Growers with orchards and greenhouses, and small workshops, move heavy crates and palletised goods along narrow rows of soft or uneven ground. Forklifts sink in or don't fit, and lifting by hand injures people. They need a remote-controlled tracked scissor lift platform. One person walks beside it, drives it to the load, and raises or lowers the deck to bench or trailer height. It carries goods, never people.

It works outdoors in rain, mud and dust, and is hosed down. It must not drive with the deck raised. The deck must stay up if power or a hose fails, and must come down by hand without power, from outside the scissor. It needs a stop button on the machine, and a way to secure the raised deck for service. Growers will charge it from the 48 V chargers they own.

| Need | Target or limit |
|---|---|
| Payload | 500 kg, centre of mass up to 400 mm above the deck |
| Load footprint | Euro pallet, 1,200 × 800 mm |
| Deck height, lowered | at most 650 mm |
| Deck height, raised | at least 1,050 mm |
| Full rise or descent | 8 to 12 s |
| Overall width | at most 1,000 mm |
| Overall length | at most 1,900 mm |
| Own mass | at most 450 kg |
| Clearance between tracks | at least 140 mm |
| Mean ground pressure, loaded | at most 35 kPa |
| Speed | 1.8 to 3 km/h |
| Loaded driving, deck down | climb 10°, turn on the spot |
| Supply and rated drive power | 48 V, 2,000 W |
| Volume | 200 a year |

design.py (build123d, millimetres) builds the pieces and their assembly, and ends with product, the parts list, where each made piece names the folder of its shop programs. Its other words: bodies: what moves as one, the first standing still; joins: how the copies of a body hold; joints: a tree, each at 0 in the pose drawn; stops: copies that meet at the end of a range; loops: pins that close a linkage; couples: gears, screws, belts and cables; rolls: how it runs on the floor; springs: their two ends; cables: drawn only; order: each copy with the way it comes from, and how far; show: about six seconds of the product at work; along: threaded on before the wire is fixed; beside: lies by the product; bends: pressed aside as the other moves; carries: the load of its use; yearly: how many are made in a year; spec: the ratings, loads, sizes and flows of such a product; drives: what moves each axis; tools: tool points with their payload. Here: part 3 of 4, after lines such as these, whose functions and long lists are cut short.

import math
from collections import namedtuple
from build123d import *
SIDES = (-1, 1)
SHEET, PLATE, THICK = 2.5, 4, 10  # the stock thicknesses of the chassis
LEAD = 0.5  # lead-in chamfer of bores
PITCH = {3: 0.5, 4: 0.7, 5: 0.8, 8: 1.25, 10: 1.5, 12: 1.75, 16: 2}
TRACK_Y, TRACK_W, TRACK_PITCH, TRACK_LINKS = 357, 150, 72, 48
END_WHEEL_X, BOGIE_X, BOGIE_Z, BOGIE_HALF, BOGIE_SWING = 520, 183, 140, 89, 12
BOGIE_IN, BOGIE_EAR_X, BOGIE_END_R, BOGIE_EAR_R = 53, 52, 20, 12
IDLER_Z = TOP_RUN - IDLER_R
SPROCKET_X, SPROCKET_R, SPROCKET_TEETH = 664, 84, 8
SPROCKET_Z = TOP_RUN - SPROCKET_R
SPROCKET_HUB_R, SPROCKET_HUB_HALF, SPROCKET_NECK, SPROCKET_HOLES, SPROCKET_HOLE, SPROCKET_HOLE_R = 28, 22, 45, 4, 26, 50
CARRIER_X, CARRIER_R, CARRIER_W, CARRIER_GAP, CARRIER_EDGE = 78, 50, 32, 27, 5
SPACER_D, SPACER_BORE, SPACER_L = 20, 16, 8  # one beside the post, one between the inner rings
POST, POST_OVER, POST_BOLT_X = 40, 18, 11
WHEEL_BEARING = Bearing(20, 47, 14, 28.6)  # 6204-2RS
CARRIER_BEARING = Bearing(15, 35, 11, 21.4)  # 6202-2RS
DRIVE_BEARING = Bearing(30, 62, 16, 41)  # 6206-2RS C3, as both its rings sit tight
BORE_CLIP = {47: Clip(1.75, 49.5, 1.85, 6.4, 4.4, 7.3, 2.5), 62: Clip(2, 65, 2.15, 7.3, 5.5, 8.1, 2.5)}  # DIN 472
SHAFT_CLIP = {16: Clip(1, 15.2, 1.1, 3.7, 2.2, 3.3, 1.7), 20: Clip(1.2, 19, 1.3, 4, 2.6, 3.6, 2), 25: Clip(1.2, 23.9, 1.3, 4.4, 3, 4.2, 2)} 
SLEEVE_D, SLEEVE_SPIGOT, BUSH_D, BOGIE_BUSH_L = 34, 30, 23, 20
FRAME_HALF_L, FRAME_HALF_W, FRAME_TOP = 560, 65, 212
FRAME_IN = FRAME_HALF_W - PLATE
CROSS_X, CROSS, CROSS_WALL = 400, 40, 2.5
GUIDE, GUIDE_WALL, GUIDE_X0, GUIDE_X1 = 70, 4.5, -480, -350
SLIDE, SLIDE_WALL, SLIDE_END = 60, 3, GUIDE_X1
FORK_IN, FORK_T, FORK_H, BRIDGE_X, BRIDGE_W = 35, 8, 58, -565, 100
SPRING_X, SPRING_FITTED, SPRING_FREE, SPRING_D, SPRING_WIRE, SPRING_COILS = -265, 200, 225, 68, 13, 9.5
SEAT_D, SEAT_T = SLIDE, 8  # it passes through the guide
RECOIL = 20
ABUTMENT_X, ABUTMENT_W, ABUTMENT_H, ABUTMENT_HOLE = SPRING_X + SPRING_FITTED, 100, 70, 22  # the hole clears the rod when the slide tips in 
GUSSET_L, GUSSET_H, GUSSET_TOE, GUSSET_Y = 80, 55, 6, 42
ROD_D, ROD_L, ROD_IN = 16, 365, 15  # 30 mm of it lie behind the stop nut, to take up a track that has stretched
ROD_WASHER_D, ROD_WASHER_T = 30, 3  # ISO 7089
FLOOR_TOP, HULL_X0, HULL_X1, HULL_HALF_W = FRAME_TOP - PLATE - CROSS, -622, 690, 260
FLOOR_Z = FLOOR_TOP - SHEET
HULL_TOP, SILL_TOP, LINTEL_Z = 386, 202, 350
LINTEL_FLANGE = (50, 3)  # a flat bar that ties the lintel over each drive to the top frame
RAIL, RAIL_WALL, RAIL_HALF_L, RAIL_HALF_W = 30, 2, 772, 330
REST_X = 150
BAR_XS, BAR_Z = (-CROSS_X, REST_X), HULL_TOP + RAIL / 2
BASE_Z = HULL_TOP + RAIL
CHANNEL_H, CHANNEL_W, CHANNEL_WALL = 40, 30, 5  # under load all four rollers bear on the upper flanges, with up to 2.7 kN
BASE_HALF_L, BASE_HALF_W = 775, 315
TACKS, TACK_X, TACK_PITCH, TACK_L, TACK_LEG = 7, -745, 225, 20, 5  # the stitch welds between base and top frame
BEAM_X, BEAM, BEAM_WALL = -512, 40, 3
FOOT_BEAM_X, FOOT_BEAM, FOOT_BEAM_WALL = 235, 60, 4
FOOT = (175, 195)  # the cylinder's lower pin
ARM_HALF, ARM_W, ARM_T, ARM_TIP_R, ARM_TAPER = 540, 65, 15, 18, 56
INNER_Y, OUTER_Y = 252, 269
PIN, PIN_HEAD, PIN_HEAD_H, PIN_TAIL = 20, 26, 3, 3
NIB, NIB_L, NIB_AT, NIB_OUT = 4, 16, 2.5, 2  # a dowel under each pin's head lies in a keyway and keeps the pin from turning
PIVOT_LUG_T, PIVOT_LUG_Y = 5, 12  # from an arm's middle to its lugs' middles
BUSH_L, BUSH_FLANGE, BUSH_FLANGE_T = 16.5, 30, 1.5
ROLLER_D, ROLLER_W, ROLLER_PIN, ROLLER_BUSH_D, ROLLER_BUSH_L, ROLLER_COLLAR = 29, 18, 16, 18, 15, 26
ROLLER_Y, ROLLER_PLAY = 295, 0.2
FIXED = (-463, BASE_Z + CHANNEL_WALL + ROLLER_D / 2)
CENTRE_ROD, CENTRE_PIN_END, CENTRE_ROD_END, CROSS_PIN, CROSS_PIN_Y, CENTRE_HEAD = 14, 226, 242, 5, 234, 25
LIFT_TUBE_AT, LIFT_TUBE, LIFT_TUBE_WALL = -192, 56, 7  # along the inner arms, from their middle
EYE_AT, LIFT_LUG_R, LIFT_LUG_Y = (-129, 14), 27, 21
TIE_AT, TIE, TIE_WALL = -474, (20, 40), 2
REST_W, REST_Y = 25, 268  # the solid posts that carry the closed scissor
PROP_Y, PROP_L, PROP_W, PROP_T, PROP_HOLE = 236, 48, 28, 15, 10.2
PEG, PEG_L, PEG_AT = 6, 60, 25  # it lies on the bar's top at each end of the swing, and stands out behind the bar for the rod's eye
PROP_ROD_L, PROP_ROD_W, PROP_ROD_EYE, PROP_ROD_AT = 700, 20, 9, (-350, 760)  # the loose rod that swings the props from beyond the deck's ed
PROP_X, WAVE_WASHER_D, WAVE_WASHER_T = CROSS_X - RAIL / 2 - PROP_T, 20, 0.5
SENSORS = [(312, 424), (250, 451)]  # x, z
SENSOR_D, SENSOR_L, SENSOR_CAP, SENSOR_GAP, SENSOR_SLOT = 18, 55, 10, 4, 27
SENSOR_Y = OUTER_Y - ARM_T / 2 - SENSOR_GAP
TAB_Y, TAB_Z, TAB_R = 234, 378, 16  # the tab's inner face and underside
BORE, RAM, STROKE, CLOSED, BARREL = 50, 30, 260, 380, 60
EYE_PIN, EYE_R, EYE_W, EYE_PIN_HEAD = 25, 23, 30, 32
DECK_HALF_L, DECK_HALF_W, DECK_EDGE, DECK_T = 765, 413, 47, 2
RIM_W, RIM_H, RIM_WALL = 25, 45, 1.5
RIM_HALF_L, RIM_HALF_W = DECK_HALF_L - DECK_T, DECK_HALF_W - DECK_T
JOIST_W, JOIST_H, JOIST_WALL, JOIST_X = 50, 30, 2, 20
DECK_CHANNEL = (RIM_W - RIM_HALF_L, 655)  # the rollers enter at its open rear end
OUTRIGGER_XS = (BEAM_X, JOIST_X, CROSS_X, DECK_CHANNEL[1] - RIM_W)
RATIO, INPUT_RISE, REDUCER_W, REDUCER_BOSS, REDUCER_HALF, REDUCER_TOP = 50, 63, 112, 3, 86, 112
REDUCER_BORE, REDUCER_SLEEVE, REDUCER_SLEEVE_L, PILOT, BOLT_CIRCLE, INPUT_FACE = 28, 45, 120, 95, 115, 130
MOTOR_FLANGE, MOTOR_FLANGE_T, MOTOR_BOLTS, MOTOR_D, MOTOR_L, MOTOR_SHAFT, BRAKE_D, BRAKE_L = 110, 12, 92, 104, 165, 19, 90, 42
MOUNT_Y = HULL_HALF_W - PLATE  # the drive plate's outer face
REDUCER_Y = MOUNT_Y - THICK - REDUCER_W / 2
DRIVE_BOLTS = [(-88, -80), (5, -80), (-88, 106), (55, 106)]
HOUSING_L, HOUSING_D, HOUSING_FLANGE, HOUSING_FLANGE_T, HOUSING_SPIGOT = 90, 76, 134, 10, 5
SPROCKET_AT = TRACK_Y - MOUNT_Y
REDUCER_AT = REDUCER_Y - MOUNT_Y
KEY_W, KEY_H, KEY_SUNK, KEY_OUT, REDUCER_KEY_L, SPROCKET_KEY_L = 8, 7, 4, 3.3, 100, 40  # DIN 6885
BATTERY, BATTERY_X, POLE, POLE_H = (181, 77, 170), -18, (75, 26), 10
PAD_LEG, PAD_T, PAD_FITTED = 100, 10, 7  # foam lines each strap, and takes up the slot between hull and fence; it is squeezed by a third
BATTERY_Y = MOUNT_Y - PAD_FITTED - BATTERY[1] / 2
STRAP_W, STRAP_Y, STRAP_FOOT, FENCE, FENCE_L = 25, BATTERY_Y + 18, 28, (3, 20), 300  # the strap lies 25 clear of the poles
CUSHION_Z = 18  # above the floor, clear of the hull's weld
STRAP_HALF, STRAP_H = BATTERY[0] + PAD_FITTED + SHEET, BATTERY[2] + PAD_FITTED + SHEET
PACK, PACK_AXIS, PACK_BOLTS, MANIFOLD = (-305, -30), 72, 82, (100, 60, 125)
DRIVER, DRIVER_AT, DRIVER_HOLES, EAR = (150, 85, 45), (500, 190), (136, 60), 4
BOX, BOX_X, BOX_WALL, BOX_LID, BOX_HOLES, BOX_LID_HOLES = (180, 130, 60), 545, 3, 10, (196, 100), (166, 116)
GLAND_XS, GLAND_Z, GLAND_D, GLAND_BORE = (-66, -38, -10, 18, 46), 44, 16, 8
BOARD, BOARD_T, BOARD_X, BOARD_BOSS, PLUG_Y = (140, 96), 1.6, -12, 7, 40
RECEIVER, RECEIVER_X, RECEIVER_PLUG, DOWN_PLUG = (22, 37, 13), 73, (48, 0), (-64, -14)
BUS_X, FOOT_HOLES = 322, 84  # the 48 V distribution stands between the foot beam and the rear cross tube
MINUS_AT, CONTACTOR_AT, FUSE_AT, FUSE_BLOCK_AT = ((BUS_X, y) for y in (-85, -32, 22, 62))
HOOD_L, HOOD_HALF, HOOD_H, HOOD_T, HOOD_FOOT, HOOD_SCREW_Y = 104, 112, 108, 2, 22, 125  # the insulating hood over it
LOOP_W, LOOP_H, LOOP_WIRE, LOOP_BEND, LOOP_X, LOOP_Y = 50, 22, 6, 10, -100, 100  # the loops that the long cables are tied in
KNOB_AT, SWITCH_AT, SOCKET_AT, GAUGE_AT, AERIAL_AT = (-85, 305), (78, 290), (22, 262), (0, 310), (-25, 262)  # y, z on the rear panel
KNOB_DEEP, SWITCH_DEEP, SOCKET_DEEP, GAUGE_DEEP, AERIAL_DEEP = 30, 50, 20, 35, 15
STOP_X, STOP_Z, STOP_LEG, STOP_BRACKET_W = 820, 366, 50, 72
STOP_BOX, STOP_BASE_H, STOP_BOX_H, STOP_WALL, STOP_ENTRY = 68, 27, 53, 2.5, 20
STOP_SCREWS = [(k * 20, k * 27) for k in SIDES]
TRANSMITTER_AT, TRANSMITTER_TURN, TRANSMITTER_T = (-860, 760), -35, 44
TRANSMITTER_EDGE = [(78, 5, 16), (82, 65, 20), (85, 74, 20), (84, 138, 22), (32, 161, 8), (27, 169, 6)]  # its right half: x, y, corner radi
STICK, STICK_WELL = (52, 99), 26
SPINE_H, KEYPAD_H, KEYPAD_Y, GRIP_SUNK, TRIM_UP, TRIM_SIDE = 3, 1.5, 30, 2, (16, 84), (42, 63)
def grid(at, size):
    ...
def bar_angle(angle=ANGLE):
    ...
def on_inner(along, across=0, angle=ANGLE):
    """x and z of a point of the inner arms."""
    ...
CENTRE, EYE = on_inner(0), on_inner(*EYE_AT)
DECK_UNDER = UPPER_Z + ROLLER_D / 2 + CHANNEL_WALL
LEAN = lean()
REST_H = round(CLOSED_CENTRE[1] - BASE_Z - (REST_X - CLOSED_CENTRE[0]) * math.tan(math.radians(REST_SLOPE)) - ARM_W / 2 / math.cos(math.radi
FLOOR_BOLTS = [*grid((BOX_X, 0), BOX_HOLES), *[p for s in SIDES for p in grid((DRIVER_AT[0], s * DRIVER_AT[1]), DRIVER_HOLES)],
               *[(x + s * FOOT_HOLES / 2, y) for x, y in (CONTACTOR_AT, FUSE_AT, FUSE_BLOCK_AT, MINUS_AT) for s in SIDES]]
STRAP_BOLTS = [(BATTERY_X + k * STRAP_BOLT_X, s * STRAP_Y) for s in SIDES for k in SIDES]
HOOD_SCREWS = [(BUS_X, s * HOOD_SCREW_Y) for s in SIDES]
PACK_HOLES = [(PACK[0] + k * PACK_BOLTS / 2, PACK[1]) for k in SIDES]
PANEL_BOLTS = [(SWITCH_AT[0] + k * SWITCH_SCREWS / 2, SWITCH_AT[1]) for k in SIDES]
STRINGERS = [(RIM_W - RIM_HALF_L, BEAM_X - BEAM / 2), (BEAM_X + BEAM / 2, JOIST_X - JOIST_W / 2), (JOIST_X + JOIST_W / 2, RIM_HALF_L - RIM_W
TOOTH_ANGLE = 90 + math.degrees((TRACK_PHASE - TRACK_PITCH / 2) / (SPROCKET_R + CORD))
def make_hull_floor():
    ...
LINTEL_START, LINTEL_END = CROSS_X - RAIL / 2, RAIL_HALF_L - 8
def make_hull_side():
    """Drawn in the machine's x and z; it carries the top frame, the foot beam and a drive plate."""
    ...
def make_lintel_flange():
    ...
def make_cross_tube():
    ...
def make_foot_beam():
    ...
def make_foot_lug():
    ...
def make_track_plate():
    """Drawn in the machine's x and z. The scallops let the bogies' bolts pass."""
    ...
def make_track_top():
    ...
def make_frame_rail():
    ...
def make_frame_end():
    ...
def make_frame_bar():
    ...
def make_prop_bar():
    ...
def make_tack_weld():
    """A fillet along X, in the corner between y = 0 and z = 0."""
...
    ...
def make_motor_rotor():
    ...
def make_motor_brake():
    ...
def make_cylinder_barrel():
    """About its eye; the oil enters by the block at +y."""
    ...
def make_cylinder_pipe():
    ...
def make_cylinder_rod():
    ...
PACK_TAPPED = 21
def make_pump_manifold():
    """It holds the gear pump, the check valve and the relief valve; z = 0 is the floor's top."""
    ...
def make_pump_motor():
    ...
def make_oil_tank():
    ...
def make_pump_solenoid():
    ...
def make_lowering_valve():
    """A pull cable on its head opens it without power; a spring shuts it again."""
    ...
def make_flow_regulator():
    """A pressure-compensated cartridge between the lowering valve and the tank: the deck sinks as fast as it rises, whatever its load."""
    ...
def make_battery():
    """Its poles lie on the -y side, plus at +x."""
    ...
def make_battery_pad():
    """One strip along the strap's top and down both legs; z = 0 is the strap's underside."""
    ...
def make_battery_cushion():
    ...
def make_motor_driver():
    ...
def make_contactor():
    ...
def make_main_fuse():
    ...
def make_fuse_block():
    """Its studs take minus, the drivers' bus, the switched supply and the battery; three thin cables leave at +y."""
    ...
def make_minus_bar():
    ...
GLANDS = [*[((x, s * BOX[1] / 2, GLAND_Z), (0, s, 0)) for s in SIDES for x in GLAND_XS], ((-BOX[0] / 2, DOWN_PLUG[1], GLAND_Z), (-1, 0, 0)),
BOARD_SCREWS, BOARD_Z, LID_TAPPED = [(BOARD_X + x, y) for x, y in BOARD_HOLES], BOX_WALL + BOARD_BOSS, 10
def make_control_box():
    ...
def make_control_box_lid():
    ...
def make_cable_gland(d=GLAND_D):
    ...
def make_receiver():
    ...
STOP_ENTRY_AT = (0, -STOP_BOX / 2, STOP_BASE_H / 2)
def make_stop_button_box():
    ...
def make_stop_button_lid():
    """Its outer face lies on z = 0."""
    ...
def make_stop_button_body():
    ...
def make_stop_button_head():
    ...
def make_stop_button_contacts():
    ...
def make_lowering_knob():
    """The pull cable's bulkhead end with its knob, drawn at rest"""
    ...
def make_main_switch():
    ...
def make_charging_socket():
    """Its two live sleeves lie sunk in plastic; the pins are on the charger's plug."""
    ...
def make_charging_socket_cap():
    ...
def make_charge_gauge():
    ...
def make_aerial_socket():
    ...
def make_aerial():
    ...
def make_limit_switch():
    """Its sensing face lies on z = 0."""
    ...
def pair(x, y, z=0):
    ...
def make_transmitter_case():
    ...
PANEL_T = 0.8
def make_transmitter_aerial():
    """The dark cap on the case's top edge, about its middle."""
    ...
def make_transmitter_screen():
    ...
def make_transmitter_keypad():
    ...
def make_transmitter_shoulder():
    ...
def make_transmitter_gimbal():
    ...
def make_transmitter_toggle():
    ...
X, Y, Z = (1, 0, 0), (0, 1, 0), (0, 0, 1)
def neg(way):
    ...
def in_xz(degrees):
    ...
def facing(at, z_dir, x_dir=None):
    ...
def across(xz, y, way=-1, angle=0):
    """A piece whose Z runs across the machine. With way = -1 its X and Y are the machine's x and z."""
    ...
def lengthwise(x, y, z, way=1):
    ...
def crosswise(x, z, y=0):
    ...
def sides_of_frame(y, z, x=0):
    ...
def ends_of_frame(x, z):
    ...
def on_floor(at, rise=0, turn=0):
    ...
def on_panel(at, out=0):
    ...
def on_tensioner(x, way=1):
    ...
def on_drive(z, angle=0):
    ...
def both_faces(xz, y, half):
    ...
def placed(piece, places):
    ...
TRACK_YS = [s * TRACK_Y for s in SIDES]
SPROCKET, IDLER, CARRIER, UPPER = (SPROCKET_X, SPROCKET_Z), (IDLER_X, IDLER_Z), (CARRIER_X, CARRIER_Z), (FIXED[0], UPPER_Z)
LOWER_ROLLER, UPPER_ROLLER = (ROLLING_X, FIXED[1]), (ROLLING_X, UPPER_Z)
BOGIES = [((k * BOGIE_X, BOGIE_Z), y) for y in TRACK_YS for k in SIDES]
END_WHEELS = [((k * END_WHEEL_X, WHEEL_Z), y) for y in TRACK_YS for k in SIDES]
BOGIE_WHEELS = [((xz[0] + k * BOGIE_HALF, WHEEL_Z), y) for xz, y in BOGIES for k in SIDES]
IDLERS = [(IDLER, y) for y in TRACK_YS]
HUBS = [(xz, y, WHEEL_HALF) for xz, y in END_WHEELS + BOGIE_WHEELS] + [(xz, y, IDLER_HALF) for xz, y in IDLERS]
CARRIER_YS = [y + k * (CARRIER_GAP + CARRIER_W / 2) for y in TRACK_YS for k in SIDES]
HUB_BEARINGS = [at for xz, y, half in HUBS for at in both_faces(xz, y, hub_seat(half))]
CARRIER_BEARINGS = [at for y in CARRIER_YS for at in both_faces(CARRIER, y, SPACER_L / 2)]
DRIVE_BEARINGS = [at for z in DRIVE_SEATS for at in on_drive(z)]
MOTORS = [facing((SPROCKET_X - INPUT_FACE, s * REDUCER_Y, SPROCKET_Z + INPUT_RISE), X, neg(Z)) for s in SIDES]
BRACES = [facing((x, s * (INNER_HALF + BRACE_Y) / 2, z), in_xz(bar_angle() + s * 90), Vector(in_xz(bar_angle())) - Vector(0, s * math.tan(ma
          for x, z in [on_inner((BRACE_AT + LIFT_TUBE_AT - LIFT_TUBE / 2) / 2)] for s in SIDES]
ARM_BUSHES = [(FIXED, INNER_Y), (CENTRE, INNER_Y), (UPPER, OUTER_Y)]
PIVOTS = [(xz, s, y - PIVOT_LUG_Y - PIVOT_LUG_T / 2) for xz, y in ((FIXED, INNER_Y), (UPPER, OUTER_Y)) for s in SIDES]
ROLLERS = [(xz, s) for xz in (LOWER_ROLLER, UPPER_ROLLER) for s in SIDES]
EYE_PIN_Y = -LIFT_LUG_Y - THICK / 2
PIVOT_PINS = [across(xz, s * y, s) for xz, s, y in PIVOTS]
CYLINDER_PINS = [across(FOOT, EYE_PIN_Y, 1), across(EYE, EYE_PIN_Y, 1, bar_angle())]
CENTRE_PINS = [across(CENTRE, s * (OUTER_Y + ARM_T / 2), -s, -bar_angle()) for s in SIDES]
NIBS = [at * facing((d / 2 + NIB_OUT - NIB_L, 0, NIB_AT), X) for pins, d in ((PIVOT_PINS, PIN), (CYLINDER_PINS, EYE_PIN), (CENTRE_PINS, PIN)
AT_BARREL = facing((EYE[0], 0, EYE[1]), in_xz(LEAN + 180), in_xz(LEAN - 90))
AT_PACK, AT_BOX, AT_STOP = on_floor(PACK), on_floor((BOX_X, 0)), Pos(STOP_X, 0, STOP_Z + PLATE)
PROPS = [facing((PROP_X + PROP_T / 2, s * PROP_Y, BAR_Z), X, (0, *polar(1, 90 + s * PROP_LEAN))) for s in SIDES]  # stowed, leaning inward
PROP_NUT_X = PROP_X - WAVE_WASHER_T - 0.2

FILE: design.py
TACK_PLACES = [at * Pos(-s * (TACK_X + k * TACK_PITCH), 0) for s, at in zip(SIDES, sides_of_frame(BASE_HALF_W, BASE_Z)) for k in range(TACKS)]
BATTERIES = [on_floor((BATTERY_X + k * s * BATTERY[0] / 2, s * BATTERY_Y), turn=90 - 90 * s) for s in SIDES for k in SIDES]  # from minus to plus, poles inboard
DRIVERS = [on_floor((DRIVER_AT[0], s * DRIVER_AT[1])) for s in SIDES]
AT_TRANSMITTER = Location(TRANSMITTER_AT, TRANSMITTER_TURN) * Location(Plane.XZ)
SHOULDER = Vector(TRANSMITTER_EDGE[4][:2]) - Vector(TRANSMITTER_EDGE[3][:2])
CORNER_TOGGLE = Vector(TRANSMITTER_EDGE[3][:2]) + 0.35 * SHOULDER
TOGGLES = [*[Pos(at) for at in pair(57, 141, PANEL_T)], *[facing((k * CORNER_TOGGLE.X, CORNER_TOGGLE.Y, -TRANSMITTER_T / 2), (k * SHOULDER.Y, -SHOULDER.X, 0)) for k in SIDES]]

if __name__ == "__main__":
    assembly = Compound(children=[
        Pos(0, 0, FLOOR_Z) * make_hull_floor(),  # Hull floor-1
        *placed(make_hull_side(), [across((0, 0), s * (HULL_HALF_W - PLATE / 2)) for s in SIDES]),  # Hull side
        *placed(make_lintel_flange(), sides_of_frame(HULL_HALF_W + LINTEL_FLANGE[0] / 2, HULL_TOP - LINTEL_FLANGE[1] / 2, (LINTEL_START + LINTEL_END) / 2)),  # Lintel flange
        *placed(make_cross_tube(), [crosswise(k * CROSS_X, FLOOR_TOP + CROSS / 2) for k in SIDES]),  # Cross tube
        crosswise(FOOT_BEAM_X, FLOOR_TOP + FOOT_BEAM / 2) * make_foot_beam(),  # Foot beam-1
        *placed(make_foot_lug(), [across(FOOT, s * LIFT_LUG_Y) for s in SIDES]),  # Foot lug
        *placed(make_battery_fence(), [on_floor((BATTERY_X, s * (BATTERY_Y - BATTERY[1] / 2 - FENCE[0] / 2)), FENCE[1] / 2) for s in SIDES]),  # Battery fence
        *placed(make_cable_loop(), [crosswise(x, z, s * LOOP_Y) for x, z in ((FOOT_BEAM_X, FLOOR_TOP + FOOT_BEAM), (LOOP_X, FLOOR_TOP)) for s in SIDES]),  # Cable loop
        *placed(make_clinch_nut(), [facing((*at, FLOOR_Z), neg(Z)) for at in HOOD_SCREWS]),  # Hood nut
        *placed(make_track_plate(), [across((0, 0), s * (TRACK_Y + k * (FRAME_IN + PLATE / 2))) for k in SIDES for s in SIDES]),  # Track plate
        *placed(make_track_top(), [Pos(0, y, FRAME_TOP - PLATE / 2) for y in TRACK_YS]),  # Track top
        *placed(make_tension_guide(), [Pos((GUIDE_X0 + GUIDE_X1) / 2, y, IDLER_Z) for y in TRACK_YS]),  # Tension guide
        *placed(make_abutment(), on_tensioner(ABUTMENT_X + THICK / 2)),  # Abutment
        *placed(make_abutment_gusset(), [across((ABUTMENT_X + THICK, FRAME_TOP), y + k * GUSSET_Y) for y in TRACK_YS for k in SIDES]),  # Abutment gusset
        *placed(make_frame_bar(), [crosswise(x, BAR_Z) for x in BAR_XS]),  # Frame bar
        crosswise(CROSS_X, BAR_Z) * make_prop_bar(),  # Prop bar-1
        *placed(make_frame_rail(), sides_of_frame(RAIL_HALF_W - RAIL / 2, BAR_Z)),  # Frame rail
        *placed(make_frame_end(), ends_of_frame(RAIL_HALF_L - RAIL / 2, BAR_Z)),  # Frame end
        across((0, 0), TAB_Y) * make_sensor_tab(),  # Sensor tab-1
        Pos(STOP_X, 0, STOP_Z) * make_stop_bracket(),  # Stop bracket-1

        *placed(make_rest_post(), [facing((REST_X, s * REST_Y, BASE_Z + REST_H / 2), Y, Z) for s in SIDES]),  # Rest post
        *placed(make_base_channel(), sides_of_frame(BASE_HALF_W, BASE_Z + CHANNEL_H / 2)),  # Base channel
        *placed(make_base_end(), ends_of_frame(BASE_HALF_L - CHANNEL_W / 2, BASE_Z + CHANNEL_H / 2)),  # Base end
        *placed(make_tack_weld(), TACK_PLACES),  # Tack weld
        *placed(make_pivot_beam(), [crosswise(BEAM_X, z) for z in (BASE_Z + BEAM / 2, DECK_UNDER - BEAM / 2)]),  # Pivot beam
        *placed(make_pivot_lug(), [across(xz, s * y + k * PIVOT_LUG_Y) for xz, y in ((FIXED, INNER_Y), (UPPER, OUTER_Y)) for s in SIDES for k in SIDES]),  # Pivot lug

        *placed(make_track(), [across((0, 0), y) for y in TRACK_YS]),  # Track
        *placed(make_road_wheel(), [across(*at) for at in END_WHEELS + BOGIE_WHEELS]),  # Road wheel
        *placed(make_idler(), [across(*at) for at in IDLERS]),  # Idler
        *placed(make_end_axle(), [across(*at) for at in END_WHEELS]),  # End axle
        *placed(make_bogie_axle(), [across(*at) for at in BOGIE_WHEELS]),  # Bogie axle
        *placed(make_idler_axle(), [across(*at) for at in IDLERS]),  # Idler axle
        *placed(make_inner_ring(WHEEL_BEARING), HUB_BEARINGS),  # Hub bearing inner ring
        *placed(make_outer_ring(WHEEL_BEARING), HUB_BEARINGS),  # Hub bearing outer ring
        *placed(make_bore_circlip(47), [at for xz, y, half in HUBS for at in both_faces(xz, y, hub_groove(half) + 0.1)]),  # Hub circlip
        *placed(make_bogie_plate(), [across(xz, y + k * (BOGIE_IN + PLATE / 2)) for xz, y in BOGIES for k in SIDES]),  # Bogie plate
        *placed(make_bogie_sleeve(), [across(*at) for at in BOGIES]),  # Bogie sleeve
        *placed(make_wrapped_bush(PIN, BUSH_D, BOGIE_BUSH_L), [at for xz, y in BOGIES for at in both_faces(xz, y, SLEEVE_HALF - LEAD - BOGIE_BUSH_L)]),  # Bogie bush
        *placed(make_bogie_pivot(), [across(*at) for at in BOGIES]),  # Bogie pivot
        *placed(make_flange_bolt(12, 25), [at for xz, y in END_WHEELS + BOGIES for at in both_faces(xz, y, FRAME_HALF_W)]),  # Axle bolt
        *placed(make_flange_bolt(12, 25), [at for axles, half in ((BOGIE_WHEELS, BOGIE_IN + PLATE), (IDLERS, FORK_IN + FORK_T)) for xz, y in axles for at in both_faces(xz, y, half)]),  # Wheel bolt

        *placed(make_carrier_post(), [Pos(CARRIER_X, y, FRAME_TOP) for y in TRACK_YS]),  # Carrier post
        *placed(make_flange_bolt(8, 16), [facing((CARRIER_X + k * POST_BOLT_X, y, FRAME_TOP - PLATE), neg(Z)) for y in TRACK_YS for k in SIDES]),  # Post bolt
        *placed(make_carrier_axle(), [across(CARRIER, y) for y in TRACK_YS]),  # Carrier axle
        *placed(make_carrier_spacer(), [at for y in TRACK_YS for at in both_faces(CARRIER, y, (POST + SPACER_L) / 2)] + [across(CARRIER, y) for y in CARRIER_YS]),  # Carrier spacer
        *placed(make_carrier_roller(), [across(CARRIER, y) for y in CARRIER_YS]),  # Carrier roller
        *placed(make_inner_ring(CARRIER_BEARING), CARRIER_BEARINGS),  # Carrier bearing inner ring
        *placed(make_outer_ring(CARRIER_BEARING), CARRIER_BEARINGS),  # Carrier bearing outer ring
        *placed(make_flange_bolt(8, 16), [at for y in TRACK_YS for at in both_faces(CARRIER, y, CARRIER_STACK)]),  # Carrier bolt

        *placed(make_fork_cheek(), [across(IDLER, y + k * (FORK_IN + FORK_T / 2)) for y in TRACK_YS for k in SIDES]),  # Fork cheek
        *placed(make_fork_bridge(), on_tensioner(BRIDGE_X + FORK_T / 2)),  # Fork bridge
        *placed(make_fork_slide(), [Pos(BRIDGE_X + FORK_T + SLIDE_L / 2, y, IDLER_Z) for y in TRACK_YS]),  # Fork slide
        *placed(make_slide_plug(), on_tensioner(SLIDE_END - THICK / 2)),  # Slide plug
        *placed(make_tension_rod(), on_tensioner(SLIDE_END - ROD_IN + ROD_L)),  # Tension rod
        *placed(make_nut(M16_THIN), on_tensioner(SLIDE_END) + on_tensioner(SPRING_X - SEAT_T - M16_NUT.h, -1)),  # Jam nut
        *placed(make_nut(M16_NUT), on_tensioner(SPRING_X - SEAT_T, -1)),  # Spring nut
        *placed(make_spring_seat(), on_tensioner(SPRING_X - SEAT_T / 2)),  # Spring seat
        *placed(make_stop_sleeve(), on_tensioner((SPRING_X + ABUTMENT_X - RECOIL) / 2)),  # Stop sleeve
        *placed(make_recoil_spring(), on_tensioner(SPRING_X)),  # Recoil spring
        *placed(make_rod_washer(), on_tensioner(ABUTMENT_X + THICK)),  # Stop washer
        *placed(make_nut(M16_LOCK), on_tensioner(ABUTMENT_X + THICK + ROD_WASHER_T)),  # Stop nut

        *placed(make_drive_plate(), [across(SPROCKET, s * (MOUNT_Y - THICK / 2)) for s in SIDES]),  # Drive plate
        *placed(make_flange_bolt(10, 16), [across((SPROCKET_X + x, SPROCKET_Z + z), s * HULL_HALF_W, s) for s in SIDES for x, z in DRIVE_BOLTS]),  # Drive bolt
        *placed(make_axle_housing(), on_drive(0)),  # Axle housing
        *placed(make_socket_screw(8, 35), [at * Pos(hole) for at in on_drive(HOUSING_FLANGE_T) for hole in HOUSING_HOLES]),  # Housing screw
        *placed(make_bore_circlip(62), on_drive(HOUSING_GROOVES[0]) + on_drive(HOUSING_GROOVES[1] + 0.15)),  # Housing circlip
        *placed(make_inner_ring(DRIVE_BEARING), DRIVE_BEARINGS),  # Drive bearing inner ring
        *placed(make_outer_ring(DRIVE_BEARING), DRIVE_BEARINGS),  # Drive bearing outer ring
        *placed(make_shaft_seal(), [across(SPROCKET, s * (MOUNT_Y + HOUSING_L - LEAD), -s) for s in SIDES]),  # Shaft seal
        *placed(make_drive_shaft(), on_drive(0, TOOTH_ANGLE)),  # Drive shaft
        *placed(make_key(KEY_W, KEY_H, REDUCER_KEY_L), [at * Location(keyway(*KEYWAYS[0][:3])) for at in on_drive(0, TOOTH_ANGLE)]),  # Drive key
        *placed(make_key(KEY_W, KEY_H, SPROCKET_KEY_L), [at * Location(keyway(*slot[:3])) for slot in KEYWAYS[1:] for at in on_drive(0, TOOTH_ANGLE)]),  # Sprocket key
        *placed(make_sprocket(), on_drive(SPROCKET_AT, TOOTH_ANGLE)),  # Sprocket
        *placed(make_shaft_washer(), on_drive(SPROCKET_AT + SPROCKET_HUB_HALF + THICK / 2)),  # Shaft washer
        *placed(make_flange_bolt(10, 30), on_drive(SPROCKET_AT + SPROCKET_HUB_HALF + THICK)),  # Sprocket bolt
        *placed(make_reducer_housing(), [across(SPROCKET, s * REDUCER_Y) for s in SIDES]),  # Reducer housing
        *placed(make_reducer_output(), on_drive(REDUCER_AT, TOOTH_ANGLE)),  # Reducer output
        *placed(make_reducer_input(), MOTORS),  # Reducer input
        *placed(make_motor_case(), MOTORS),  # Motor case
        *placed(make_motor_rotor(), MOTORS),  # Motor rotor
        *placed(make_motor_brake(), MOTORS),  # Motor brake
        *placed(make_key(*MOTOR_KEY), [at * Location(keyway(MOTOR_KEY_AT, MOTOR_KEY_FLOOR)) for at in MOTORS]),  # Motor key
        *placed(make_socket_screw(8, 25), [at * facing((*hole, -MOTOR_FLANGE_T), neg(Z)) for at in MOTORS for hole in grid((0, 0), (MOTOR_BOLTS, MOTOR_BOLTS))]),  # Motor screw

        *placed(make_inner_arm(), [across(CENTRE, s * INNER_Y, -1, bar_angle()) for s in SIDES]),  # Inner arm
        *placed(make_outer_arm(), [across(CENTRE, s * OUTER_Y, 1, -bar_angle()) for s in SIDES]),  # Outer arm
        across(on_inner(LIFT_TUBE_AT), 0) * make_lifting_tube(),  # Lifting tube-1
        *placed(make_lifting_lug(), [across(on_inner(LIFT_TUBE_AT), s * LIFT_LUG_Y, -1, bar_angle()) for s in SIDES]),  # Lifting lug
        facing((on_inner(TIE_AT)[0], 0, on_inner(TIE_AT)[1]), in_xz(bar_angle()), Y) * make_tie_tube(),  # Tie tube-1
        *placed(make_brace(), BRACES),  # Brace
        *placed(make_flanged_bush(), [across(xz, s * (y + ARM_T / 2), s) for xz, y in ARM_BUSHES for s in SIDES]),  # Arm bush
        *placed(make_pivot_pin(), PIVOT_PINS),  # Pivot pin
        *placed(make_shaft_circlip(PIN), [across(xz, s * (y + PIVOT_GRIP), s) for xz, s, y in PIVOTS]),  # Pivot circlip
        across(CENTRE, 0, -1, -bar_angle()) * make_centre_rod(),  # Centre rod-1
        *placed(make_centre_pin(), CENTRE_PINS),  # Centre pin
        *placed(make_spring_pin(CROSS_PIN, PIN), [at * facing((PIN / 2, 0, CROSS_PIN_AT), X, Y) for at in CENTRE_PINS]),  # Spring pin
        *placed(make_lower_roller_pin(), both_faces(LOWER_ROLLER, 0, OUTER_Y + ARM_T / 2)),  # Lower roller pin
        *placed(make_upper_roller_pin(), both_faces(UPPER_ROLLER, 0, INNER_Y + ARM_T / 2)),  # Upper roller pin
        *placed(make_scissor_roller(), [across(xz, s * ROLLER_Y) for xz, s in ROLLERS]),  # Scissor roller
        *placed(make_wrapped_bush(ROLLER_PIN, ROLLER_BUSH_D, ROLLER_BUSH_L), [across(xz, s * ROLLER_Y + ROLLER_BUSH_L / 2) for xz, s in ROLLERS]),  # Roller bush
        *placed(make_shaft_circlip(ROLLER_PIN), [across(xz, s * ROLLER_CLIP_Y, s) for xz, s in ROLLERS]),  # Roller circlip
        *placed(make_service_prop(), PROPS),  # Service prop
        *placed(make_spring_pin(PEG, PEG_L), [at * Pos(PEG_AT, 0, PEG_L - PROP_T / 2) for at in PROPS]),  # Prop peg
        *placed(make_flange_bolt(10, 60), [lengthwise(CROSS_X + RAIL / 2, s * PROP_Y, BAR_Z) for s in SIDES]),  # Prop bolt
        *placed(make_wave_washer(), [lengthwise(PROP_X - 0.1, s * PROP_Y, BAR_Z, -1) for s in SIDES]),  # Prop washer
        *placed(make_nut(M10_LOCK), [lengthwise(PROP_NUT_X, s * PROP_Y, BAR_Z, -1) for s in SIDES]),  # Prop nut

        AT_BARREL * make_cylinder_barrel(),  # Cylinder barrel-1
        AT_BARREL * make_cylinder_pipe(),  # Cylinder pipe-1
        facing((FOOT[0], 0, FOOT[1]), in_xz(LEAN), in_xz(LEAN + 90)) * make_cylinder_rod(),  # Cylinder rod-1
        *placed(make_cylinder_pin(), CYLINDER_PINS),  # Cylinder pin
        *placed(make_pin_nib(), NIBS),  # Pin nib
        *placed(make_shaft_circlip(EYE_PIN), [across(xz, EYE_PIN_Y + EYE_GRIP, 1, 180) for xz in (FOOT, EYE)]),  # Cylinder circlip
        AT_PACK * make_pump_manifold(),  # Pump manifold-1
        AT_PACK * make_pump_motor(),  # Pump motor-1
        AT_PACK * make_pump_solenoid(),  # Pump solenoid-1
        AT_PACK * make_lowering_valve(),  # Lowering valve-1
        AT_PACK * make_flow_regulator(),  # Flow regulator-1
        AT_PACK * make_oil_tank(),  # Oil tank-1
        *placed(make_flange_bolt(10, 20), [facing((*at, FLOOR_Z), neg(Z)) for at in PACK_HOLES]),  # Pack bolt

        facing((0, 0, DECK_UNDER + DECK_T), neg(Z), X) * make_deck_pan(),  # Deck pan-1
        *placed(make_rim_side(), sides_of_frame(RIM_HALF_W - RIM_W / 2, DECK_UNDER - RIM_H / 2)),  # Rim side
        *placed(make_rim_end(), ends_of_frame(RIM_HALF_L - RIM_W / 2, DECK_UNDER - RIM_H / 2)),  # Rim end
        *placed(make_deck_channel(), sides_of_frame(BASE_HALF_W, DECK_UNDER - CHANNEL_H / 2, sum(DECK_CHANNEL) / 2)),  # Deck channel
        *placed(make_outrigger(), [crosswise(x, DECK_UNDER - CHANNEL_H / 2, s * (RIM_HALF_W - RIM_W + BASE_HALF_W) / 2) for s in SIDES for x in OUTRIGGER_XS]),  # Outrigger
        crosswise(JOIST_X, DECK_UNDER - JOIST_H / 2) * make_joist(),  # Joist-1
        Pos(sum(STRINGERS[0]) / 2, 0, DECK_UNDER - JOIST_H / 2) * make_front_stringer(),  # Front stringer-1
        Pos(sum(STRINGERS[1]) / 2, 0, DECK_UNDER - JOIST_H / 2) * make_middle_stringer(),  # Middle stringer-1
        Pos(sum(STRINGERS[2]) / 2, 0, DECK_UNDER - JOIST_H / 2) * make_rear_stringer(),  # Rear stringer-1

        *placed(make_battery(), BATTERIES),  # Battery
        *placed(make_battery_cushion(), [on_floor((BATTERY_X, s * (MOUNT_Y - PAD_T / 2)), CUSHION_Z) for s in SIDES]),  # Battery cushion
        *placed(make_battery_strap(), [on_floor((BATTERY_X, s * STRAP_Y)) for s in SIDES]),  # Battery strap
        *placed(make_battery_pad(), [on_floor((BATTERY_X, s * STRAP_Y), STRAP_H - SHEET) for s in SIDES]),  # Battery pad
        *placed(make_flange_bolt(8, 16), [on_floor(at, SHEET) for at in STRAP_BOLTS]),  # Strap bolt
        *placed(make_nut(M8_LOCK), [facing((*at, FLOOR_Z), neg(Z)) for at in STRAP_BOLTS]),  # Strap nut
        *placed(make_motor_driver(), DRIVERS),  # Motor driver
        on_floor(CONTACTOR_AT) * make_contactor(),  # Contactor-1
        on_floor(FUSE_AT) * make_main_fuse(),  # Main fuse-1
        on_floor(FUSE_BLOCK_AT) * make_fuse_block(),  # Fuse block-1
        on_floor(MINUS_AT) * make_minus_bar(),  # Minus bar-1
        *placed(make_socket_screw(5, 14), [on_floor(at, EAR) for at in FLOOR_BOLTS]),  # Floor screw
        *placed(make_nut(M5_LOCK), [facing((*at, FLOOR_Z), neg(Z)) for at in FLOOR_BOLTS]),  # Floor nut
        on_floor((BUS_X, 0), turn=90) * make_fuse_hood(),  # Fuse hood-1
        *placed(make_pan_screw(5, 10), [on_floor(at, HOOD_T) for at in HOOD_SCREWS]),  # Hood screw
        AT_BOX * make_control_box(),  # Control box-1
        AT_BOX * facing((0, 0, BOX[2] + BOX_LID), neg(Z), X) * make_control_box_lid(),  # Control box lid-1
        *placed(make_pan_screw(4, 16), [AT_BOX * Pos(*at, BOX[2] + BOX_LID) for at in grid((0, 0), BOX_LID_HOLES)]),  # Lid screw
        *placed(make_cable_gland(), [AT_BOX * facing(at, way, Z) for at, way in GLANDS]),  # Cable gland
        AT_BOX * Pos(BOARD_X, 0, BOARD_Z) * make_control_board(),  # Control board-1
        *placed(make_pan_screw(3, 6), [AT_BOX * Pos(*at, BOARD_Z + BOARD_T) for at in BOARD_SCREWS]),  # Board screw
        AT_BOX * Pos(RECEIVER_X, 0, BOX_WALL) * make_receiver(),  # Receiver-1
        AT_STOP * make_stop_button_box(),  # Stop button box-1
        AT_STOP * facing((0, 0, STOP_BOX_H), neg(Z), X) * make_stop_button_lid(),  # Stop button lid-1
        AT_STOP * Pos(0, 0, STOP_BOX_H) * make_stop_button_body(),  # Stop button body-1
        AT_STOP * Pos(0, 0, STOP_BOX_H) * make_stop_button_head(),  # Stop button head-1
        AT_STOP * Pos(0, 0, STOP_BOX_H) * make_stop_button_contacts(),  # Stop button contacts-1
        AT_STOP * facing(STOP_ENTRY_AT, neg(Y), X) * make_cable_gland(STOP_ENTRY),  # Stop button gland-1
        *placed(make_pan_screw(4, 16), [AT_STOP * Pos(*at, STOP_WALL) for at in STOP_SCREWS]),  # Stop button screw
        *placed(make_nut(M4_LOCK), [AT_STOP * facing((*at, -PLATE), neg(Z)) for at in STOP_SCREWS]),  # Stop button nut
        on_panel(KNOB_AT) * make_lowering_knob(),  # Lowering knob-1
        on_panel(KNOB_AT, -SHEET - KNOB_NUT.h) * make_nut(KNOB_NUT),  # Lowering knob nut-1
        on_panel(SWITCH_AT) * make_main_switch(),  # Main switch-1
        *placed(make_socket_screw(5, 14), [on_panel(at, EAR) for at in PANEL_BOLTS]),  # Switch screw
        *placed(make_nut(M5_LOCK), [lengthwise(HULL_X1 - SHEET, *at, -1) for at in PANEL_BOLTS]),  # Switch nut
        on_panel(SOCKET_AT) * make_charging_socket(),  # Charging socket-1
        on_panel(SOCKET_AT, -SHEET - SOCKET_NUT.h) * make_nut(SOCKET_NUT),  # Charging socket nut-1
        on_panel(SOCKET_AT) * make_charging_socket_cap(),  # Charging socket cap-1
        on_panel(GAUGE_AT) * make_charge_gauge(),  # Charge gauge-1
        on_panel(GAUGE_AT, -SHEET - GAUGE_NUT.h) * make_nut(GAUGE_NUT),  # Charge gauge nut-1
        on_panel(AERIAL_AT) * make_aerial_socket(),  # Aerial socket-1
        on_panel(AERIAL_AT) * make_nut(AERIAL_NUT),  # Aerial nut-1
        on_panel(AERIAL_AT) * make_aerial(),  # Aerial-1
        *placed(make_limit_switch(), [across(xz, SENSOR_Y, 1) for xz in SENSORS]),  # Limit switch
        *placed(make_nut(SENSOR_NUT), [at for xz in SENSORS for at in both_faces(xz, TAB_Y + SHEET / 2, SHEET / 2)]),  # Limit switch nut

        AT_TRANSMITTER * make_transmitter_case(),  # Transmitter case-1
        AT_TRANSMITTER * Pos(0, TRANSMITTER_EDGE[-1][1], -TRANSMITTER_T / 2) * make_transmitter_aerial(),  # Transmitter aerial-1
        AT_TRANSMITTER * Pos(0, 0, SPINE_H + PANEL_T / 2) * make_transmitter_screen(),  # Transmitter screen-1
        AT_TRANSMITTER * Pos(0, KEYPAD_Y + 1, KEYPAD_H + PANEL_T / 2) * make_transmitter_keypad(),  # Transmitter keypad-1
        *placed(make_transmitter_shoulder(), [AT_TRANSMITTER * Location((0, 0, PANEL_T / 2), (0, turn, 0)) for turn in (180, 0)]),  # Transmitter shoulder
        *placed(make_transmitter_gimbal(), [AT_TRANSMITTER * Pos(at) for at in pair(*STICK)]),  # Transmitter stick
        *placed(make_transmitter_toggle(), [AT_TRANSMITTER * at for at in TOGGLES]),  # Transmitter toggle
        Pos(*PROP_ROD_AT, PLATE / 2) * make_prop_rod(),  # Prop rod-1
    ])

# ================================================================ What each piece is
MILD, STRONG, C45 = "mild steel S235", "structural steel S355", "steel C45"
RED, BLACK, YELLOW, ZINC = "#b22a30 paint", "#1c1c1e paint", "#e0a81e paint", "zinc steel"


def made(material, finish, *names, **more):
    return {name: {"folder": name.lower().replace(" ", "_"), "material": material, "finish": finish, **more} for name in names}


def bought(what, material, finish, grams, *threads):
    return {"bought": what, "material": material, "finish": finish, "grams": grams, **({"threads": list(threads)} if threads else {})}


def thread(male, d, start, end, pitch=None):
    """start, end: points, or heights on the piece's axis."""
    start, end = [list(p) if isinstance(p, tuple) else [0, 0, p] for p in (start, end)]
    return {"male": male, "d": d, "pitch": pitch or PITCH[d], "from": start, "to": end}


def bolt(d, length, grams, finish=ZINC):
    coat = "zinc plated" if finish == ZINC else "black"
    return bought(f"hex flange bolt M{d} x {length}, class 8.8, {coat}, with a locking patch, DIN 6921", "steel, class 8.8", finish, grams, thread(True, d, -2 * PITCH[d], -length))


def panel_nut(what, nut, pitch, material="brass, nickel plated", finish="nickel", grams=2):
    return bought(what, material, finish, grams, thread(False, nut.d, 0, nut.h, pitch))


def clip(kind, d, grams):
    name, size = ("bore circlip DIN 472", BORE_CLIP[d]) if kind == "bore" else ("shaft circlip DIN 471", SHAFT_CLIP[d])
    return bought(f"{name} {d} x {size.t}, groove {size.groove} x {size.slot}", "spring steel", "blackened spring steel", grams)


BEARING_6206 = "ball bearing 6206-2RS C3, 30 x 62 x 16"
REDUCER = f"helical-hypoid gearbox reducer size 075, {RATIO}:1, 350 N m, hollow output {REDUCER_BORE}, input {MOTOR_SHAFT}"
MOTOR = "brushless motor 48 V 1000 W, 3000 rpm, with Hall sensors and a 4 N m spring brake"
CYLINDER = f"single-acting hydraulic cylinder {BORE}/{RAM} x {STROKE}, {CLOSED} closed, bushed eyes for {EYE_PIN} mm pins, with hose-burst valve, 16 MPa"
POWER_PACK = "hydraulic power pack 48 V 1000 W, 3 l/min, relief set to 12 MPa, 2.4 l tank, with start solenoid, normally closed lowering valve with cable override, and 3 l/min flow regulator"
FOAM = f"self-adhesive EPDM foam strip {STRAP_W} x {PAD_T}"
ENCLOSURE = "ABS enclosure 180 x 130 x 70, IP65, with flanges and brass inserts"
STOP_BUTTON = "emergency stop station 68 x 68, IP65, with a latching 40 mm mushroom switch, NC contacts, 48 V 10 A"
KNOB = "Bowden pull cable 1 m with a knob, for a 10 mm panel hole"
SOCKET = "two-pole charging socket with shrouded female contacts and a screw cap, for a 21 mm panel hole, IP67, 60 V 30 A"
GAUGE = "battery charge gauge 48 V, for a 28 mm panel hole"
AERIAL = "2.4 GHz whip aerial with SMA bulkhead socket"
SENSOR = "inductive proximity switch M18, 8 mm, NPN, with NO and NC outputs, 5 to 30 V"
TRANSMITTER = "six-channel 2.4 GHz two-stick radio transmitter, with its own cells"

PIECES = {
    **made(MILD, RED, "Hull floor", "Lintel flange", "Foot beam", "Battery fence", "Cable loop", "Track plate", "Track top", "Tension guide", "Abutment", "Abutment gusset",
           "Prop bar", "Frame rail", "Frame end", "Sensor tab", "Stop bracket", "Rest post", "Base end", "Pivot beam",
           "Rim side", "Rim end", "Outrigger"),
    **made(STRONG, RED, "Hull side", "Frame bar", "Tie tube", "Cross tube", "Base channel", "Deck channel", "Foot lug", "Pivot lug", "Joist", "Front stringer", "Middle stringer", "Rear stringer",
           "Inner arm", "Outer arm", "Lifting tube", "Lifting lug", "Brace", "Lower roller pin", "Upper roller pin", "Centre rod", "Service prop"),
    **made(C45, RED, "Centre pin"),
    **made(MILD, YELLOW, "Deck pan", inside=RED),
    **made(MILD, BLACK, "Bogie plate", "Bogie sleeve", "Carrier post", "Fork cheek", "Fork bridge", "Fork slide", "Stop sleeve", "Drive plate", "Battery strap"),
    **made(STRONG, BLACK, "Spring seat"),
    **made(MILD, BLACK, "Slide plug", threads=[thread(False, ROD_D, -THICK / 2, THICK / 2)]),
    **made("cast iron", BLACK, "Road wheel", "Idler", "Axle housing"),
    **made("ductile iron", BLACK, "Sprocket"),
    **made("spring steel", BLACK, "Recoil spring"),
    **made(C45, ZINC, "End axle", "Bogie axle", "Idler axle", "Bogie pivot", "Carrier axle", "Scissor roller", "Cylinder pin"),
    **made(C45, "blackened steel", "Drive shaft", "Pivot pin"),
    **made(MILD, ZINC, "Carrier spacer", "Shaft washer", "Prop rod"),
    **made("PA6", "#e9dfae plastic", "Carrier roller"),
    **made("PP", "black plastic", "Fuse hood"),
    **made("FR4", "green plastic", "Control board"),
    "Tack weld": bought("MAG welding wire G3Si1, laid as a fillet", MILD, RED, 3),
    "Track": bought(f"rubber track belt {TRACK_W} x {TRACK_PITCH} x {TRACK_LINKS}, with steel cords and cross bars", "rubber", "black rubber", 17000),
    **{f"Hub bearing {r} ring": {"bought": "BEARING 6204"} for r in ("inner", "outer")},
    **{f"Carrier bearing {r} ring": {"bought": "BEARING 6202"} for r in ("inner", "outer")},
    "Drive bearing inner ring": bought(BEARING_6206, "bearing steel", "steel", 65),
    "Drive bearing outer ring": bought(BEARING_6206, "bearing steel", "steel", 135),
    "Hub circlip": clip("bore", 47, 6.5), "Housing circlip": clip("bore", 62, 12),
    "Pivot circlip": clip("shaft", PIN, 1.3), "Roller circlip": clip("shaft", ROLLER_PIN, 0.8), "Cylinder circlip": clip("shaft", EYE_PIN, 1.8),
    "Bogie bush": bought("wrapped composite bush 20 x 23 x 20", "steel, bronze and PTFE", "steel", 15),
    "Roller bush": bought("wrapped composite bush 16 x 18 x 15", "steel, bronze and PTFE", "steel", 6),
    "Arm bush": bought(f"flanged composite bush 20 x 23 x {BUSH_L}, flange 30", "steel, bronze and PTFE", "steel", 16),
    "Shaft seal": bought("rotary shaft seal 45 x 62 x 8, type A, nbr", "rubber", "black rubber", 25),
    "Drive key": bought(f"parallel key DIN6885 A 8 x 7 x {REDUCER_KEY_L}, steel C45", C45, "steel", 43),
    "Sprocket key": bought(f"parallel key DIN6885 A 8 x 7 x {SPROCKET_KEY_L}, steel C45", C45, "steel", 17),
    "Motor key": bought("parallel key DIN6885 A 6 x 6 x 25, steel C45", C45, "steel", 7),
    "Spring pin": bought("slotted spring pin ISO 8752 5 x 20, heavy duty, 17.54 kN", "spring steel", "oiled spring steel", 1.8),
    "Pin nib": {"bought": f"ISO2338 {NIB}x{NIB_L}"},
    "Prop peg": bought("slotted spring pin ISO 8752 6 x 60, heavy duty, 26.04 kN", "spring steel", "oiled spring steel", 8),
    "Prop bolt": bolt(10, 60, 50), "Prop washer": {"bought": "DIN137 M10"}, "Prop nut": {"bought": "ISO7040 M10"},
    "Axle bolt": bolt(12, 25, 46), "Wheel bolt": bolt(12, 25, 46, "blackened steel"),
    "Post bolt": bolt(8, 16, 14), "Carrier bolt": bolt(8, 16, 14), "Strap bolt": bolt(8, 16, 14),
    "Drive bolt": bolt(10, 16, 23), "Pack bolt": bolt(10, 20, 25), "Sprocket bolt": bolt(10, 30, 31),
    "Tension rod": {"bought": f"ROD M{ROD_D}x{ROD_L}", "finish": "blackened steel"},
    "Jam nut": {"bought": "ISO4035 M16", "finish": "blackened steel"},
    "Spring nut": {"bought": "ISO4032 M16", "finish": "blackened steel"},
    "Stop nut": {"bought": "ISO7040 M16", "finish": "blackened steel"},
    "Stop washer": {"bought": "ISO7089 M16", "finish": "blackened steel"},
    "Hood nut": {"bought": "CLINCH M5"}, "Hood screw": {"bought": "ISO7045 M5x10"},
    "Stop button screw": {"bought": "ISO7045 M4x16"}, "Stop button nut": {"bought": "ISO10511 M4"},
    "Strap nut": {"bought": "ISO7040 M8"}, "Floor nut": {"bought": "ISO7040 M5"}, "Switch nut": {"bought": "ISO7040 M5"},
    "Housing screw": {"bought": "ISO4762 M8x35"}, "Motor screw": {"bought": "ISO4762 M8x25"},  # both go in with thread locker
    "Floor screw": {"bought": "ISO4762 M5x14"}, "Switch screw": {"bought": "ISO4762 M5x14"},
    "Lid screw": {"bought": "ISO7045 M4x16"}, "Board screw": {"bought": "ISO7045 M3x6"},
    "Reducer housing": bought(REDUCER, "aluminium", "dark grey paint", 5200,
                              *[thread(False, 8, (x, y, k * REDUCER_W / 2), (x, y, k * (REDUCER_W / 2 - REDUCER_TAPPED))) for x, y in HOUSING_HOLES for k in SIDES],
                              *[thread(False, 8, (-INPUT_FACE, y, z), (MOTOR_FLANGE_T - INPUT_FACE, y, z)) for y, z in grid((INPUT_RISE, 0), (MOTOR_BOLTS, MOTOR_BOLTS))]),
    "Reducer output": bought(REDUCER, "hardened steel", "steel", 2900),
    "Reducer input": bought(REDUCER, "hardened steel", "steel", 1100),
    "Motor case": bought(MOTOR, "aluminium", BLACK, 3900), "Motor rotor": bought(MOTOR, "steel", "steel", 1700), "Motor brake": bought(MOTOR, "steel", BLACK, 1100),
    "Cylinder barrel": bought(CYLINDER, "steel", BLACK, 2800), "Cylinder pipe": bought(CYLINDER, "steel", ZINC, 200), "Cylinder rod": bought(CYLINDER, "steel", "chrome", 2200),
    "Pump manifold": bought(POWER_PACK, "aluminium", "aluminium", 2600, *[thread(False, 10, (k * PACK_BOLTS / 2, 0, 0), (k * PACK_BOLTS / 2, 0, PACK_TAPPED)) for k in SIDES]),
    "Pump motor": bought(POWER_PACK, "steel", BLACK, 5500), "Pump solenoid": bought(POWER_PACK, "steel", "black plastic", 400),
    "Lowering valve": bought(POWER_PACK, "steel", "black plastic", 300), "Flow regulator": bought(POWER_PACK, "steel", ZINC, 40), "Oil tank": bought(POWER_PACK, "steel", BLACK, 2900),
    "Battery": bought("sealed lead-acid battery 12 V 20 Ah, 181 x 77 x 170", "ABS", "#123c36 plastic", 6500),
    "Battery pad": bought(FOAM, "foam", "black rubber", 19), "Battery cushion": bought(FOAM, "foam", "black rubber", 10),
    "Motor driver": bought("brushless motor driver 48 V, 50 A peak, IP65, with low-voltage cut-off and speed, direction and Hall inputs", "aluminium", "aluminium", 650),
    "Contactor": bought("DC contactor 100 A, coil 48 V", "PA6", "black plastic", 430),
    "Main fuse": bought("bolt-down fuse 80 A 80 V in its holder", "PA6", "black plastic", 120),
    "Fuse block": bought("four-way fuse block 80 V with a minus stud, fuses of 5 A, 2 A, 10 A and 1 A", "PA6", "black plastic", 130),
    "Minus bar": bought("busbar 150 A, four M8 studs, on an insulating foot", "PA6", "black plastic", 160),
    "Control box": bought(ENCLOSURE, "ABS", "light grey plastic", 210,
                          *[thread(False, 3, (x, y, BOARD_Z), (x, y, BOX_WALL)) for x, y in BOARD_SCREWS],
                          *[thread(False, 4, (x, y, BOX[2]), (x, y, BOX[2] - LID_TAPPED)) for x, y in grid((0, 0), BOX_LID_HOLES)],
                          *[thread(False, GLAND_D, at, tuple(Vector(at) - Vector(way) * BOX_WALL), 1.5) for at, way in GLANDS]),
    "Control box lid": bought(ENCLOSURE, "ABS", "light grey plastic", 90),
    "Cable gland": bought("cable gland M16 x 1.5, nylon, for 4 to 8 mm", "PA6", "black plastic", 7, thread(True, GLAND_D, 0, -8, 1.5)),
    "Receiver": bought("six-channel 2.4 GHz radio receiver 5 V, with fail-safe", "ABS", "black plastic", 10),
    "Stop button box": bought(STOP_BUTTON, "ABS", "grey plastic", 32, thread(False, STOP_ENTRY, STOP_ENTRY_AT, tuple(Vector(STOP_ENTRY_AT) + Vector(Y) * STOP_WALL), 1.5)),
    "Stop button lid": bought(STOP_BUTTON, "ABS", "yellow plastic", 40),
    "Stop button body": bought(STOP_BUTTON, "PA6", "black plastic", 14),
    "Stop button head": bought(STOP_BUTTON, "PA6", "red plastic", 14),
    "Stop button contacts": bought(STOP_BUTTON, "PA6", "grey plastic", 28),
    "Stop button gland": bought("cable gland M20 x 1.5, nylon, for 6 to 12 mm", "PA6", "black plastic", 10, thread(True, STOP_ENTRY, 0, -8, 1.5)),
    "Lowering knob": bought(KNOB, "steel and PA6", "red plastic", 160, thread(True, KNOB_NUT.d, 0, -KNOB_DEEP, 1)),
    "Lowering knob nut": panel_nut(KNOB, KNOB_NUT, 1, grams=3),
    "Main switch": bought("battery isolator switch 48 V 100 A", "PA6", "red plastic", 110),
    "Charging socket": bought(SOCKET, "PA6", "black plastic", 18, thread(True, SOCKET_NUT.d, 0, -SOCKET_DEEP, 1), thread(True, SOCKET_NUT.d, 3, 13, 1)),
    "Charging socket nut": panel_nut(SOCKET, SOCKET_NUT, 1, "PA6", "black plastic"),
    "Charging socket cap": bought(SOCKET, "PA6", "black plastic", 4, thread(False, SOCKET_NUT.d, 5, 13, 1)),
    "Charge gauge": bought(GAUGE, "ABS", "black plastic", 25, thread(True, GAUGE_NUT.d, 0, -GAUGE_DEEP, 1.5)),
    "Charge gauge nut": panel_nut(GAUGE, GAUGE_NUT, 1.5, "ABS", "black plastic"),
    "Aerial socket": bought(AERIAL, "brass", "brass", 4, thread(True, AERIAL_NUT.d, -SHEET, 9, 0.706)),
    "Aerial nut": panel_nut(AERIAL, AERIAL_NUT, 0.706, "brass", "brass", 0.4),
    "Aerial": bought(AERIAL, "TPE", "black plastic", 6, thread(False, AERIAL_NUT.d, 3, 9, 0.706)),
    "Limit switch": bought(SENSOR, "brass, nickel plated", "nickel", 45, thread(True, SENSOR_D, -SENSOR_CAP, -SENSOR_L, 1)),
    "Limit switch nut": panel_nut(SENSOR, SENSOR_NUT, 1, grams=8),
    "Transmitter case": bought(TRANSMITTER, "ABS", "#e4e6ea plastic", 400),
    **{f"Transmitter {name}": bought(TRANSMITTER, "ABS", "#3f4652 plastic", 3) for name in ("aerial", "screen", "keypad", "shoulder")},
    "Transmitter stick": bought(TRANSMITTER, "ABS", "black plastic", 25),
    "Transmitter toggle": bought(TRANSMITTER, "brass", "nickel", 2),
}


# ================================================================ How it goes together, link by link
bodies, joins, joints, couples, stops, springs = {"chassis": []}, [], [], [], [], []
SIDE_NAMES = {1: "left", 2: "right"}


def copies(name, *numbers):
    return [f"{name}-{k}" for k in numbers]


def two(k):
    """The numbers of the two copies that belong to the k-th of something."""
    return 2 * k - 1, 2 * k


def four(k):
    return range(4 * k - 3, 4 * k + 1)


def join(how, piece, *others):
    joins.extend([piece, other, how] for other in others)


def carry(body, *pieces):
    bodies.setdefault(body, []).extend(pieces)


def hinge(body, on, xz, y=0, axis=Y, **more):
    joints.append({"name": body, "type": "hinge", "on": on, "moves": body, "at": [xz[0], y, xz[1]], "axis": list(axis), **more})


def put(pieces, way=None, travel=None):
    step = {"put": [pieces] if isinstance(pieces, str) else list(pieces)}
    return {**step, "from": list(way), "travel": travel} if way else step


def put_by(pieces, *path):
    return {**put(pieces), "path": [list(move) for move in path]}


def from_both_sides(name, k, travel):
    return [put(copies(name, n), (0, way, 0), travel) for n, way in zip(two(k), SIDES)]


def group(name, *steps):
    return {"group": name, "steps": list(steps)}


def bearing(name, k):
    return [f"{name} bearing inner ring-{k}", f"{name} bearing outer ring-{k}"]


def rolls_on_track(body, wheel, i):
    couples.append({"follows": body, "drive": f"{SIDE_NAMES[i]} track", "between": [wheel, f"Sprocket-{i}"], "belt": f"Track-{i}"})


def tacks(i):
    return copies("Tack weld", *range(TACKS * (i - 1) + 1, TACKS * i + 1))


def weld_chassis():
    join("weld", "Hull floor-1", *copies("Cross tube", 1, 2), *copies("Hull side", 1, 2), "Foot beam-1", *copies("Foot lug", 1, 2), *copies("Battery fence", 1, 2),
         *copies("Cable loop", 3, 4))
    join("weld", "Foot beam-1", *copies("Foot lug", 1, 2), *copies("Cable loop", 1, 2))
    join("weld", "Pivot beam-1", *copies("Pivot lug", 1, 2, 3, 4))
    join("weld", "Sensor tab-1", "Hull side-2")
    join("weld", "Stop bracket-1", "Frame end-2")
    join("press", "Hull floor-1", *copies("Hood nut", 1, 2))
    bars = [*copies("Frame bar", 1, 2), "Prop bar-1"]
    steps = [put("Hull floor-1"), put(copies("Hood nut", 1, 2), neg(Z), 10), put(copies("Cross tube", 1, 2), Z, 300), put(copies("Hull side", 1, 2), Z, 300), put("Foot beam-1", Z, 300),
             put(copies("Foot lug", 1, 2) + copies("Battery fence", 1, 2) + copies("Cable loop", 1, 2, 3, 4), Z, 300)]
    for i, s in enumerate(SIDES, 1):
        plates, gussets = copies("Track plate", i, i + 2), copies("Abutment gusset", *two(i))
        join("weld", f"Lintel flange-{i}", f"Hull side-{i}", f"Frame rail-{i}", "Prop bar-1", "Frame end-2")
        join("weld", f"Hull side-{i}", "Foot beam-1", *bars, "Frame end-2")
        join("weld", f"Cross tube-{i}", *copies("Track plate", 1, 2, 3, 4), *copies("Hull side", 1, 2))
        join("weld", f"Track top-{i}", *plates, f"Tension guide-{i}", f"Abutment-{i}", *gussets)
        join("weld", f"Abutment-{i}", *gussets)
        join("weld", f"Frame rail-{i}", *bars, *copies("Frame end", 1, 2), f"Base channel-{i}", *tacks(i))
        join("weld", f"Base channel-{i}", *bars, *copies("Base end", 1, 2), "Pivot beam-1", *tacks(i))
        join("weld", f"Base end-{i}", f"Frame end-{i}")
        join("weld", f"Rest post-{i}", "Frame bar-2")
        steps += [put(plates[0], (0, s, 0), 160), put(f"Track top-{i}", Z, 250), put(plates[1], (0, s, 0), 40), put(f"Tension guide-{i}", Z, 250),
                  put(f"Abutment-{i}", Z, 250), put(gussets, Z, 250), put(f"Lintel flange-{i}", Z, 60)]
    return steps + [put(bars, Z, 60), put(copies("Frame rail", 1, 2), Z, 60), put(copies("Frame end", 1, 2), Z, 60), put(["Sensor tab-1", "Stop bracket-1", *copies("Rest post", 1, 2)], Z, 80),
                    put(copies("Base channel", 1, 2), Z, 80), put(tacks(1) + tacks(2), Z, 80), put(copies("Base end", 1, 2), Z, 80), put("Pivot beam-1", Z, 80),
                    put(copies("Pivot lug", 1, 2, 3, 4), Z, 80)]


def build_hub(k, body, wheel, axle, on):
    """A wheel with its axle, two bearings and two circlips."""
    xz, y, half = HUBS[k - 1]
    a, b = two(k)
    carry(body, wheel, *copies("Hub bearing outer ring", a, b), *copies("Hub circlip", a, b))
    carry(on, axle, *copies("Hub bearing inner ring", a, b))
    join("press", wheel, *copies("Hub bearing outer ring", a, b))
    join("snap", wheel, *copies("Hub circlip", a, b))  # every circlip is sprung into its groove with pliers
    hinge(body, on, xz, y)
    rolls_on_track(body, wheel, 1 if y < 0 else 2)
    return group(body, put(wheel), put(bearing("Hub", a), neg(Y), 40), put(axle, Y, 130), put(bearing("Hub", b), Y, 50), *from_both_sides("Hub circlip", k, 30))


def fit_end_wheel(k):
    body = f"road wheel {k}"
    return [build_hub(k, body, f"Road wheel-{k}", f"End axle-{k}", "chassis"), put(f"@{body}", neg(Z), 150), *from_both_sides("Axle bolt", k, 30)]


def fit_bogie(k):
    (xz, y), body, plates = BOGIES[k - 1], f"bogie {k}", copies("Bogie plate", *two(k))
    carry(body, *plates, f"Bogie sleeve-{k}", *copies("Bogie bush", *two(k)), *copies("Wheel bolt", *four(k)))
    join("press", f"Bogie sleeve-{k}", *copies("Bogie bush", *two(k)))
    hinge(body, "chassis", xz, y, range=[-BOGIE_SWING, BOGIE_SWING])
    stops.extend({"joint": body, "at": way * BOGIE_SWING, "between": [plates[0], f"Track top-{1 if y < 0 else 2}"]} for way in SIDES)
    hubs = [build_hub(n + 4, f"road wheel {n + 4}", f"Road wheel-{n + 4}", f"Bogie axle-{n}", body) for n in two(k)]
    return [*hubs, group(body, put(f"Bogie sleeve-{k}"), *from_both_sides("Bogie bush", k, 30), put(f"Bogie pivot-{k}", Y, 130), put(plates[0], neg(Y), 20),
                         *[put(f"@{hub['group']}", Y, 130) for hub in hubs], put(plates[1], Y, 20), *[step for n in two(k) for step in from_both_sides("Wheel bolt", n, 30)]),
            put(f"@{body}", neg(Z), 200), *from_both_sides("Axle bolt", k + 4, 30)]
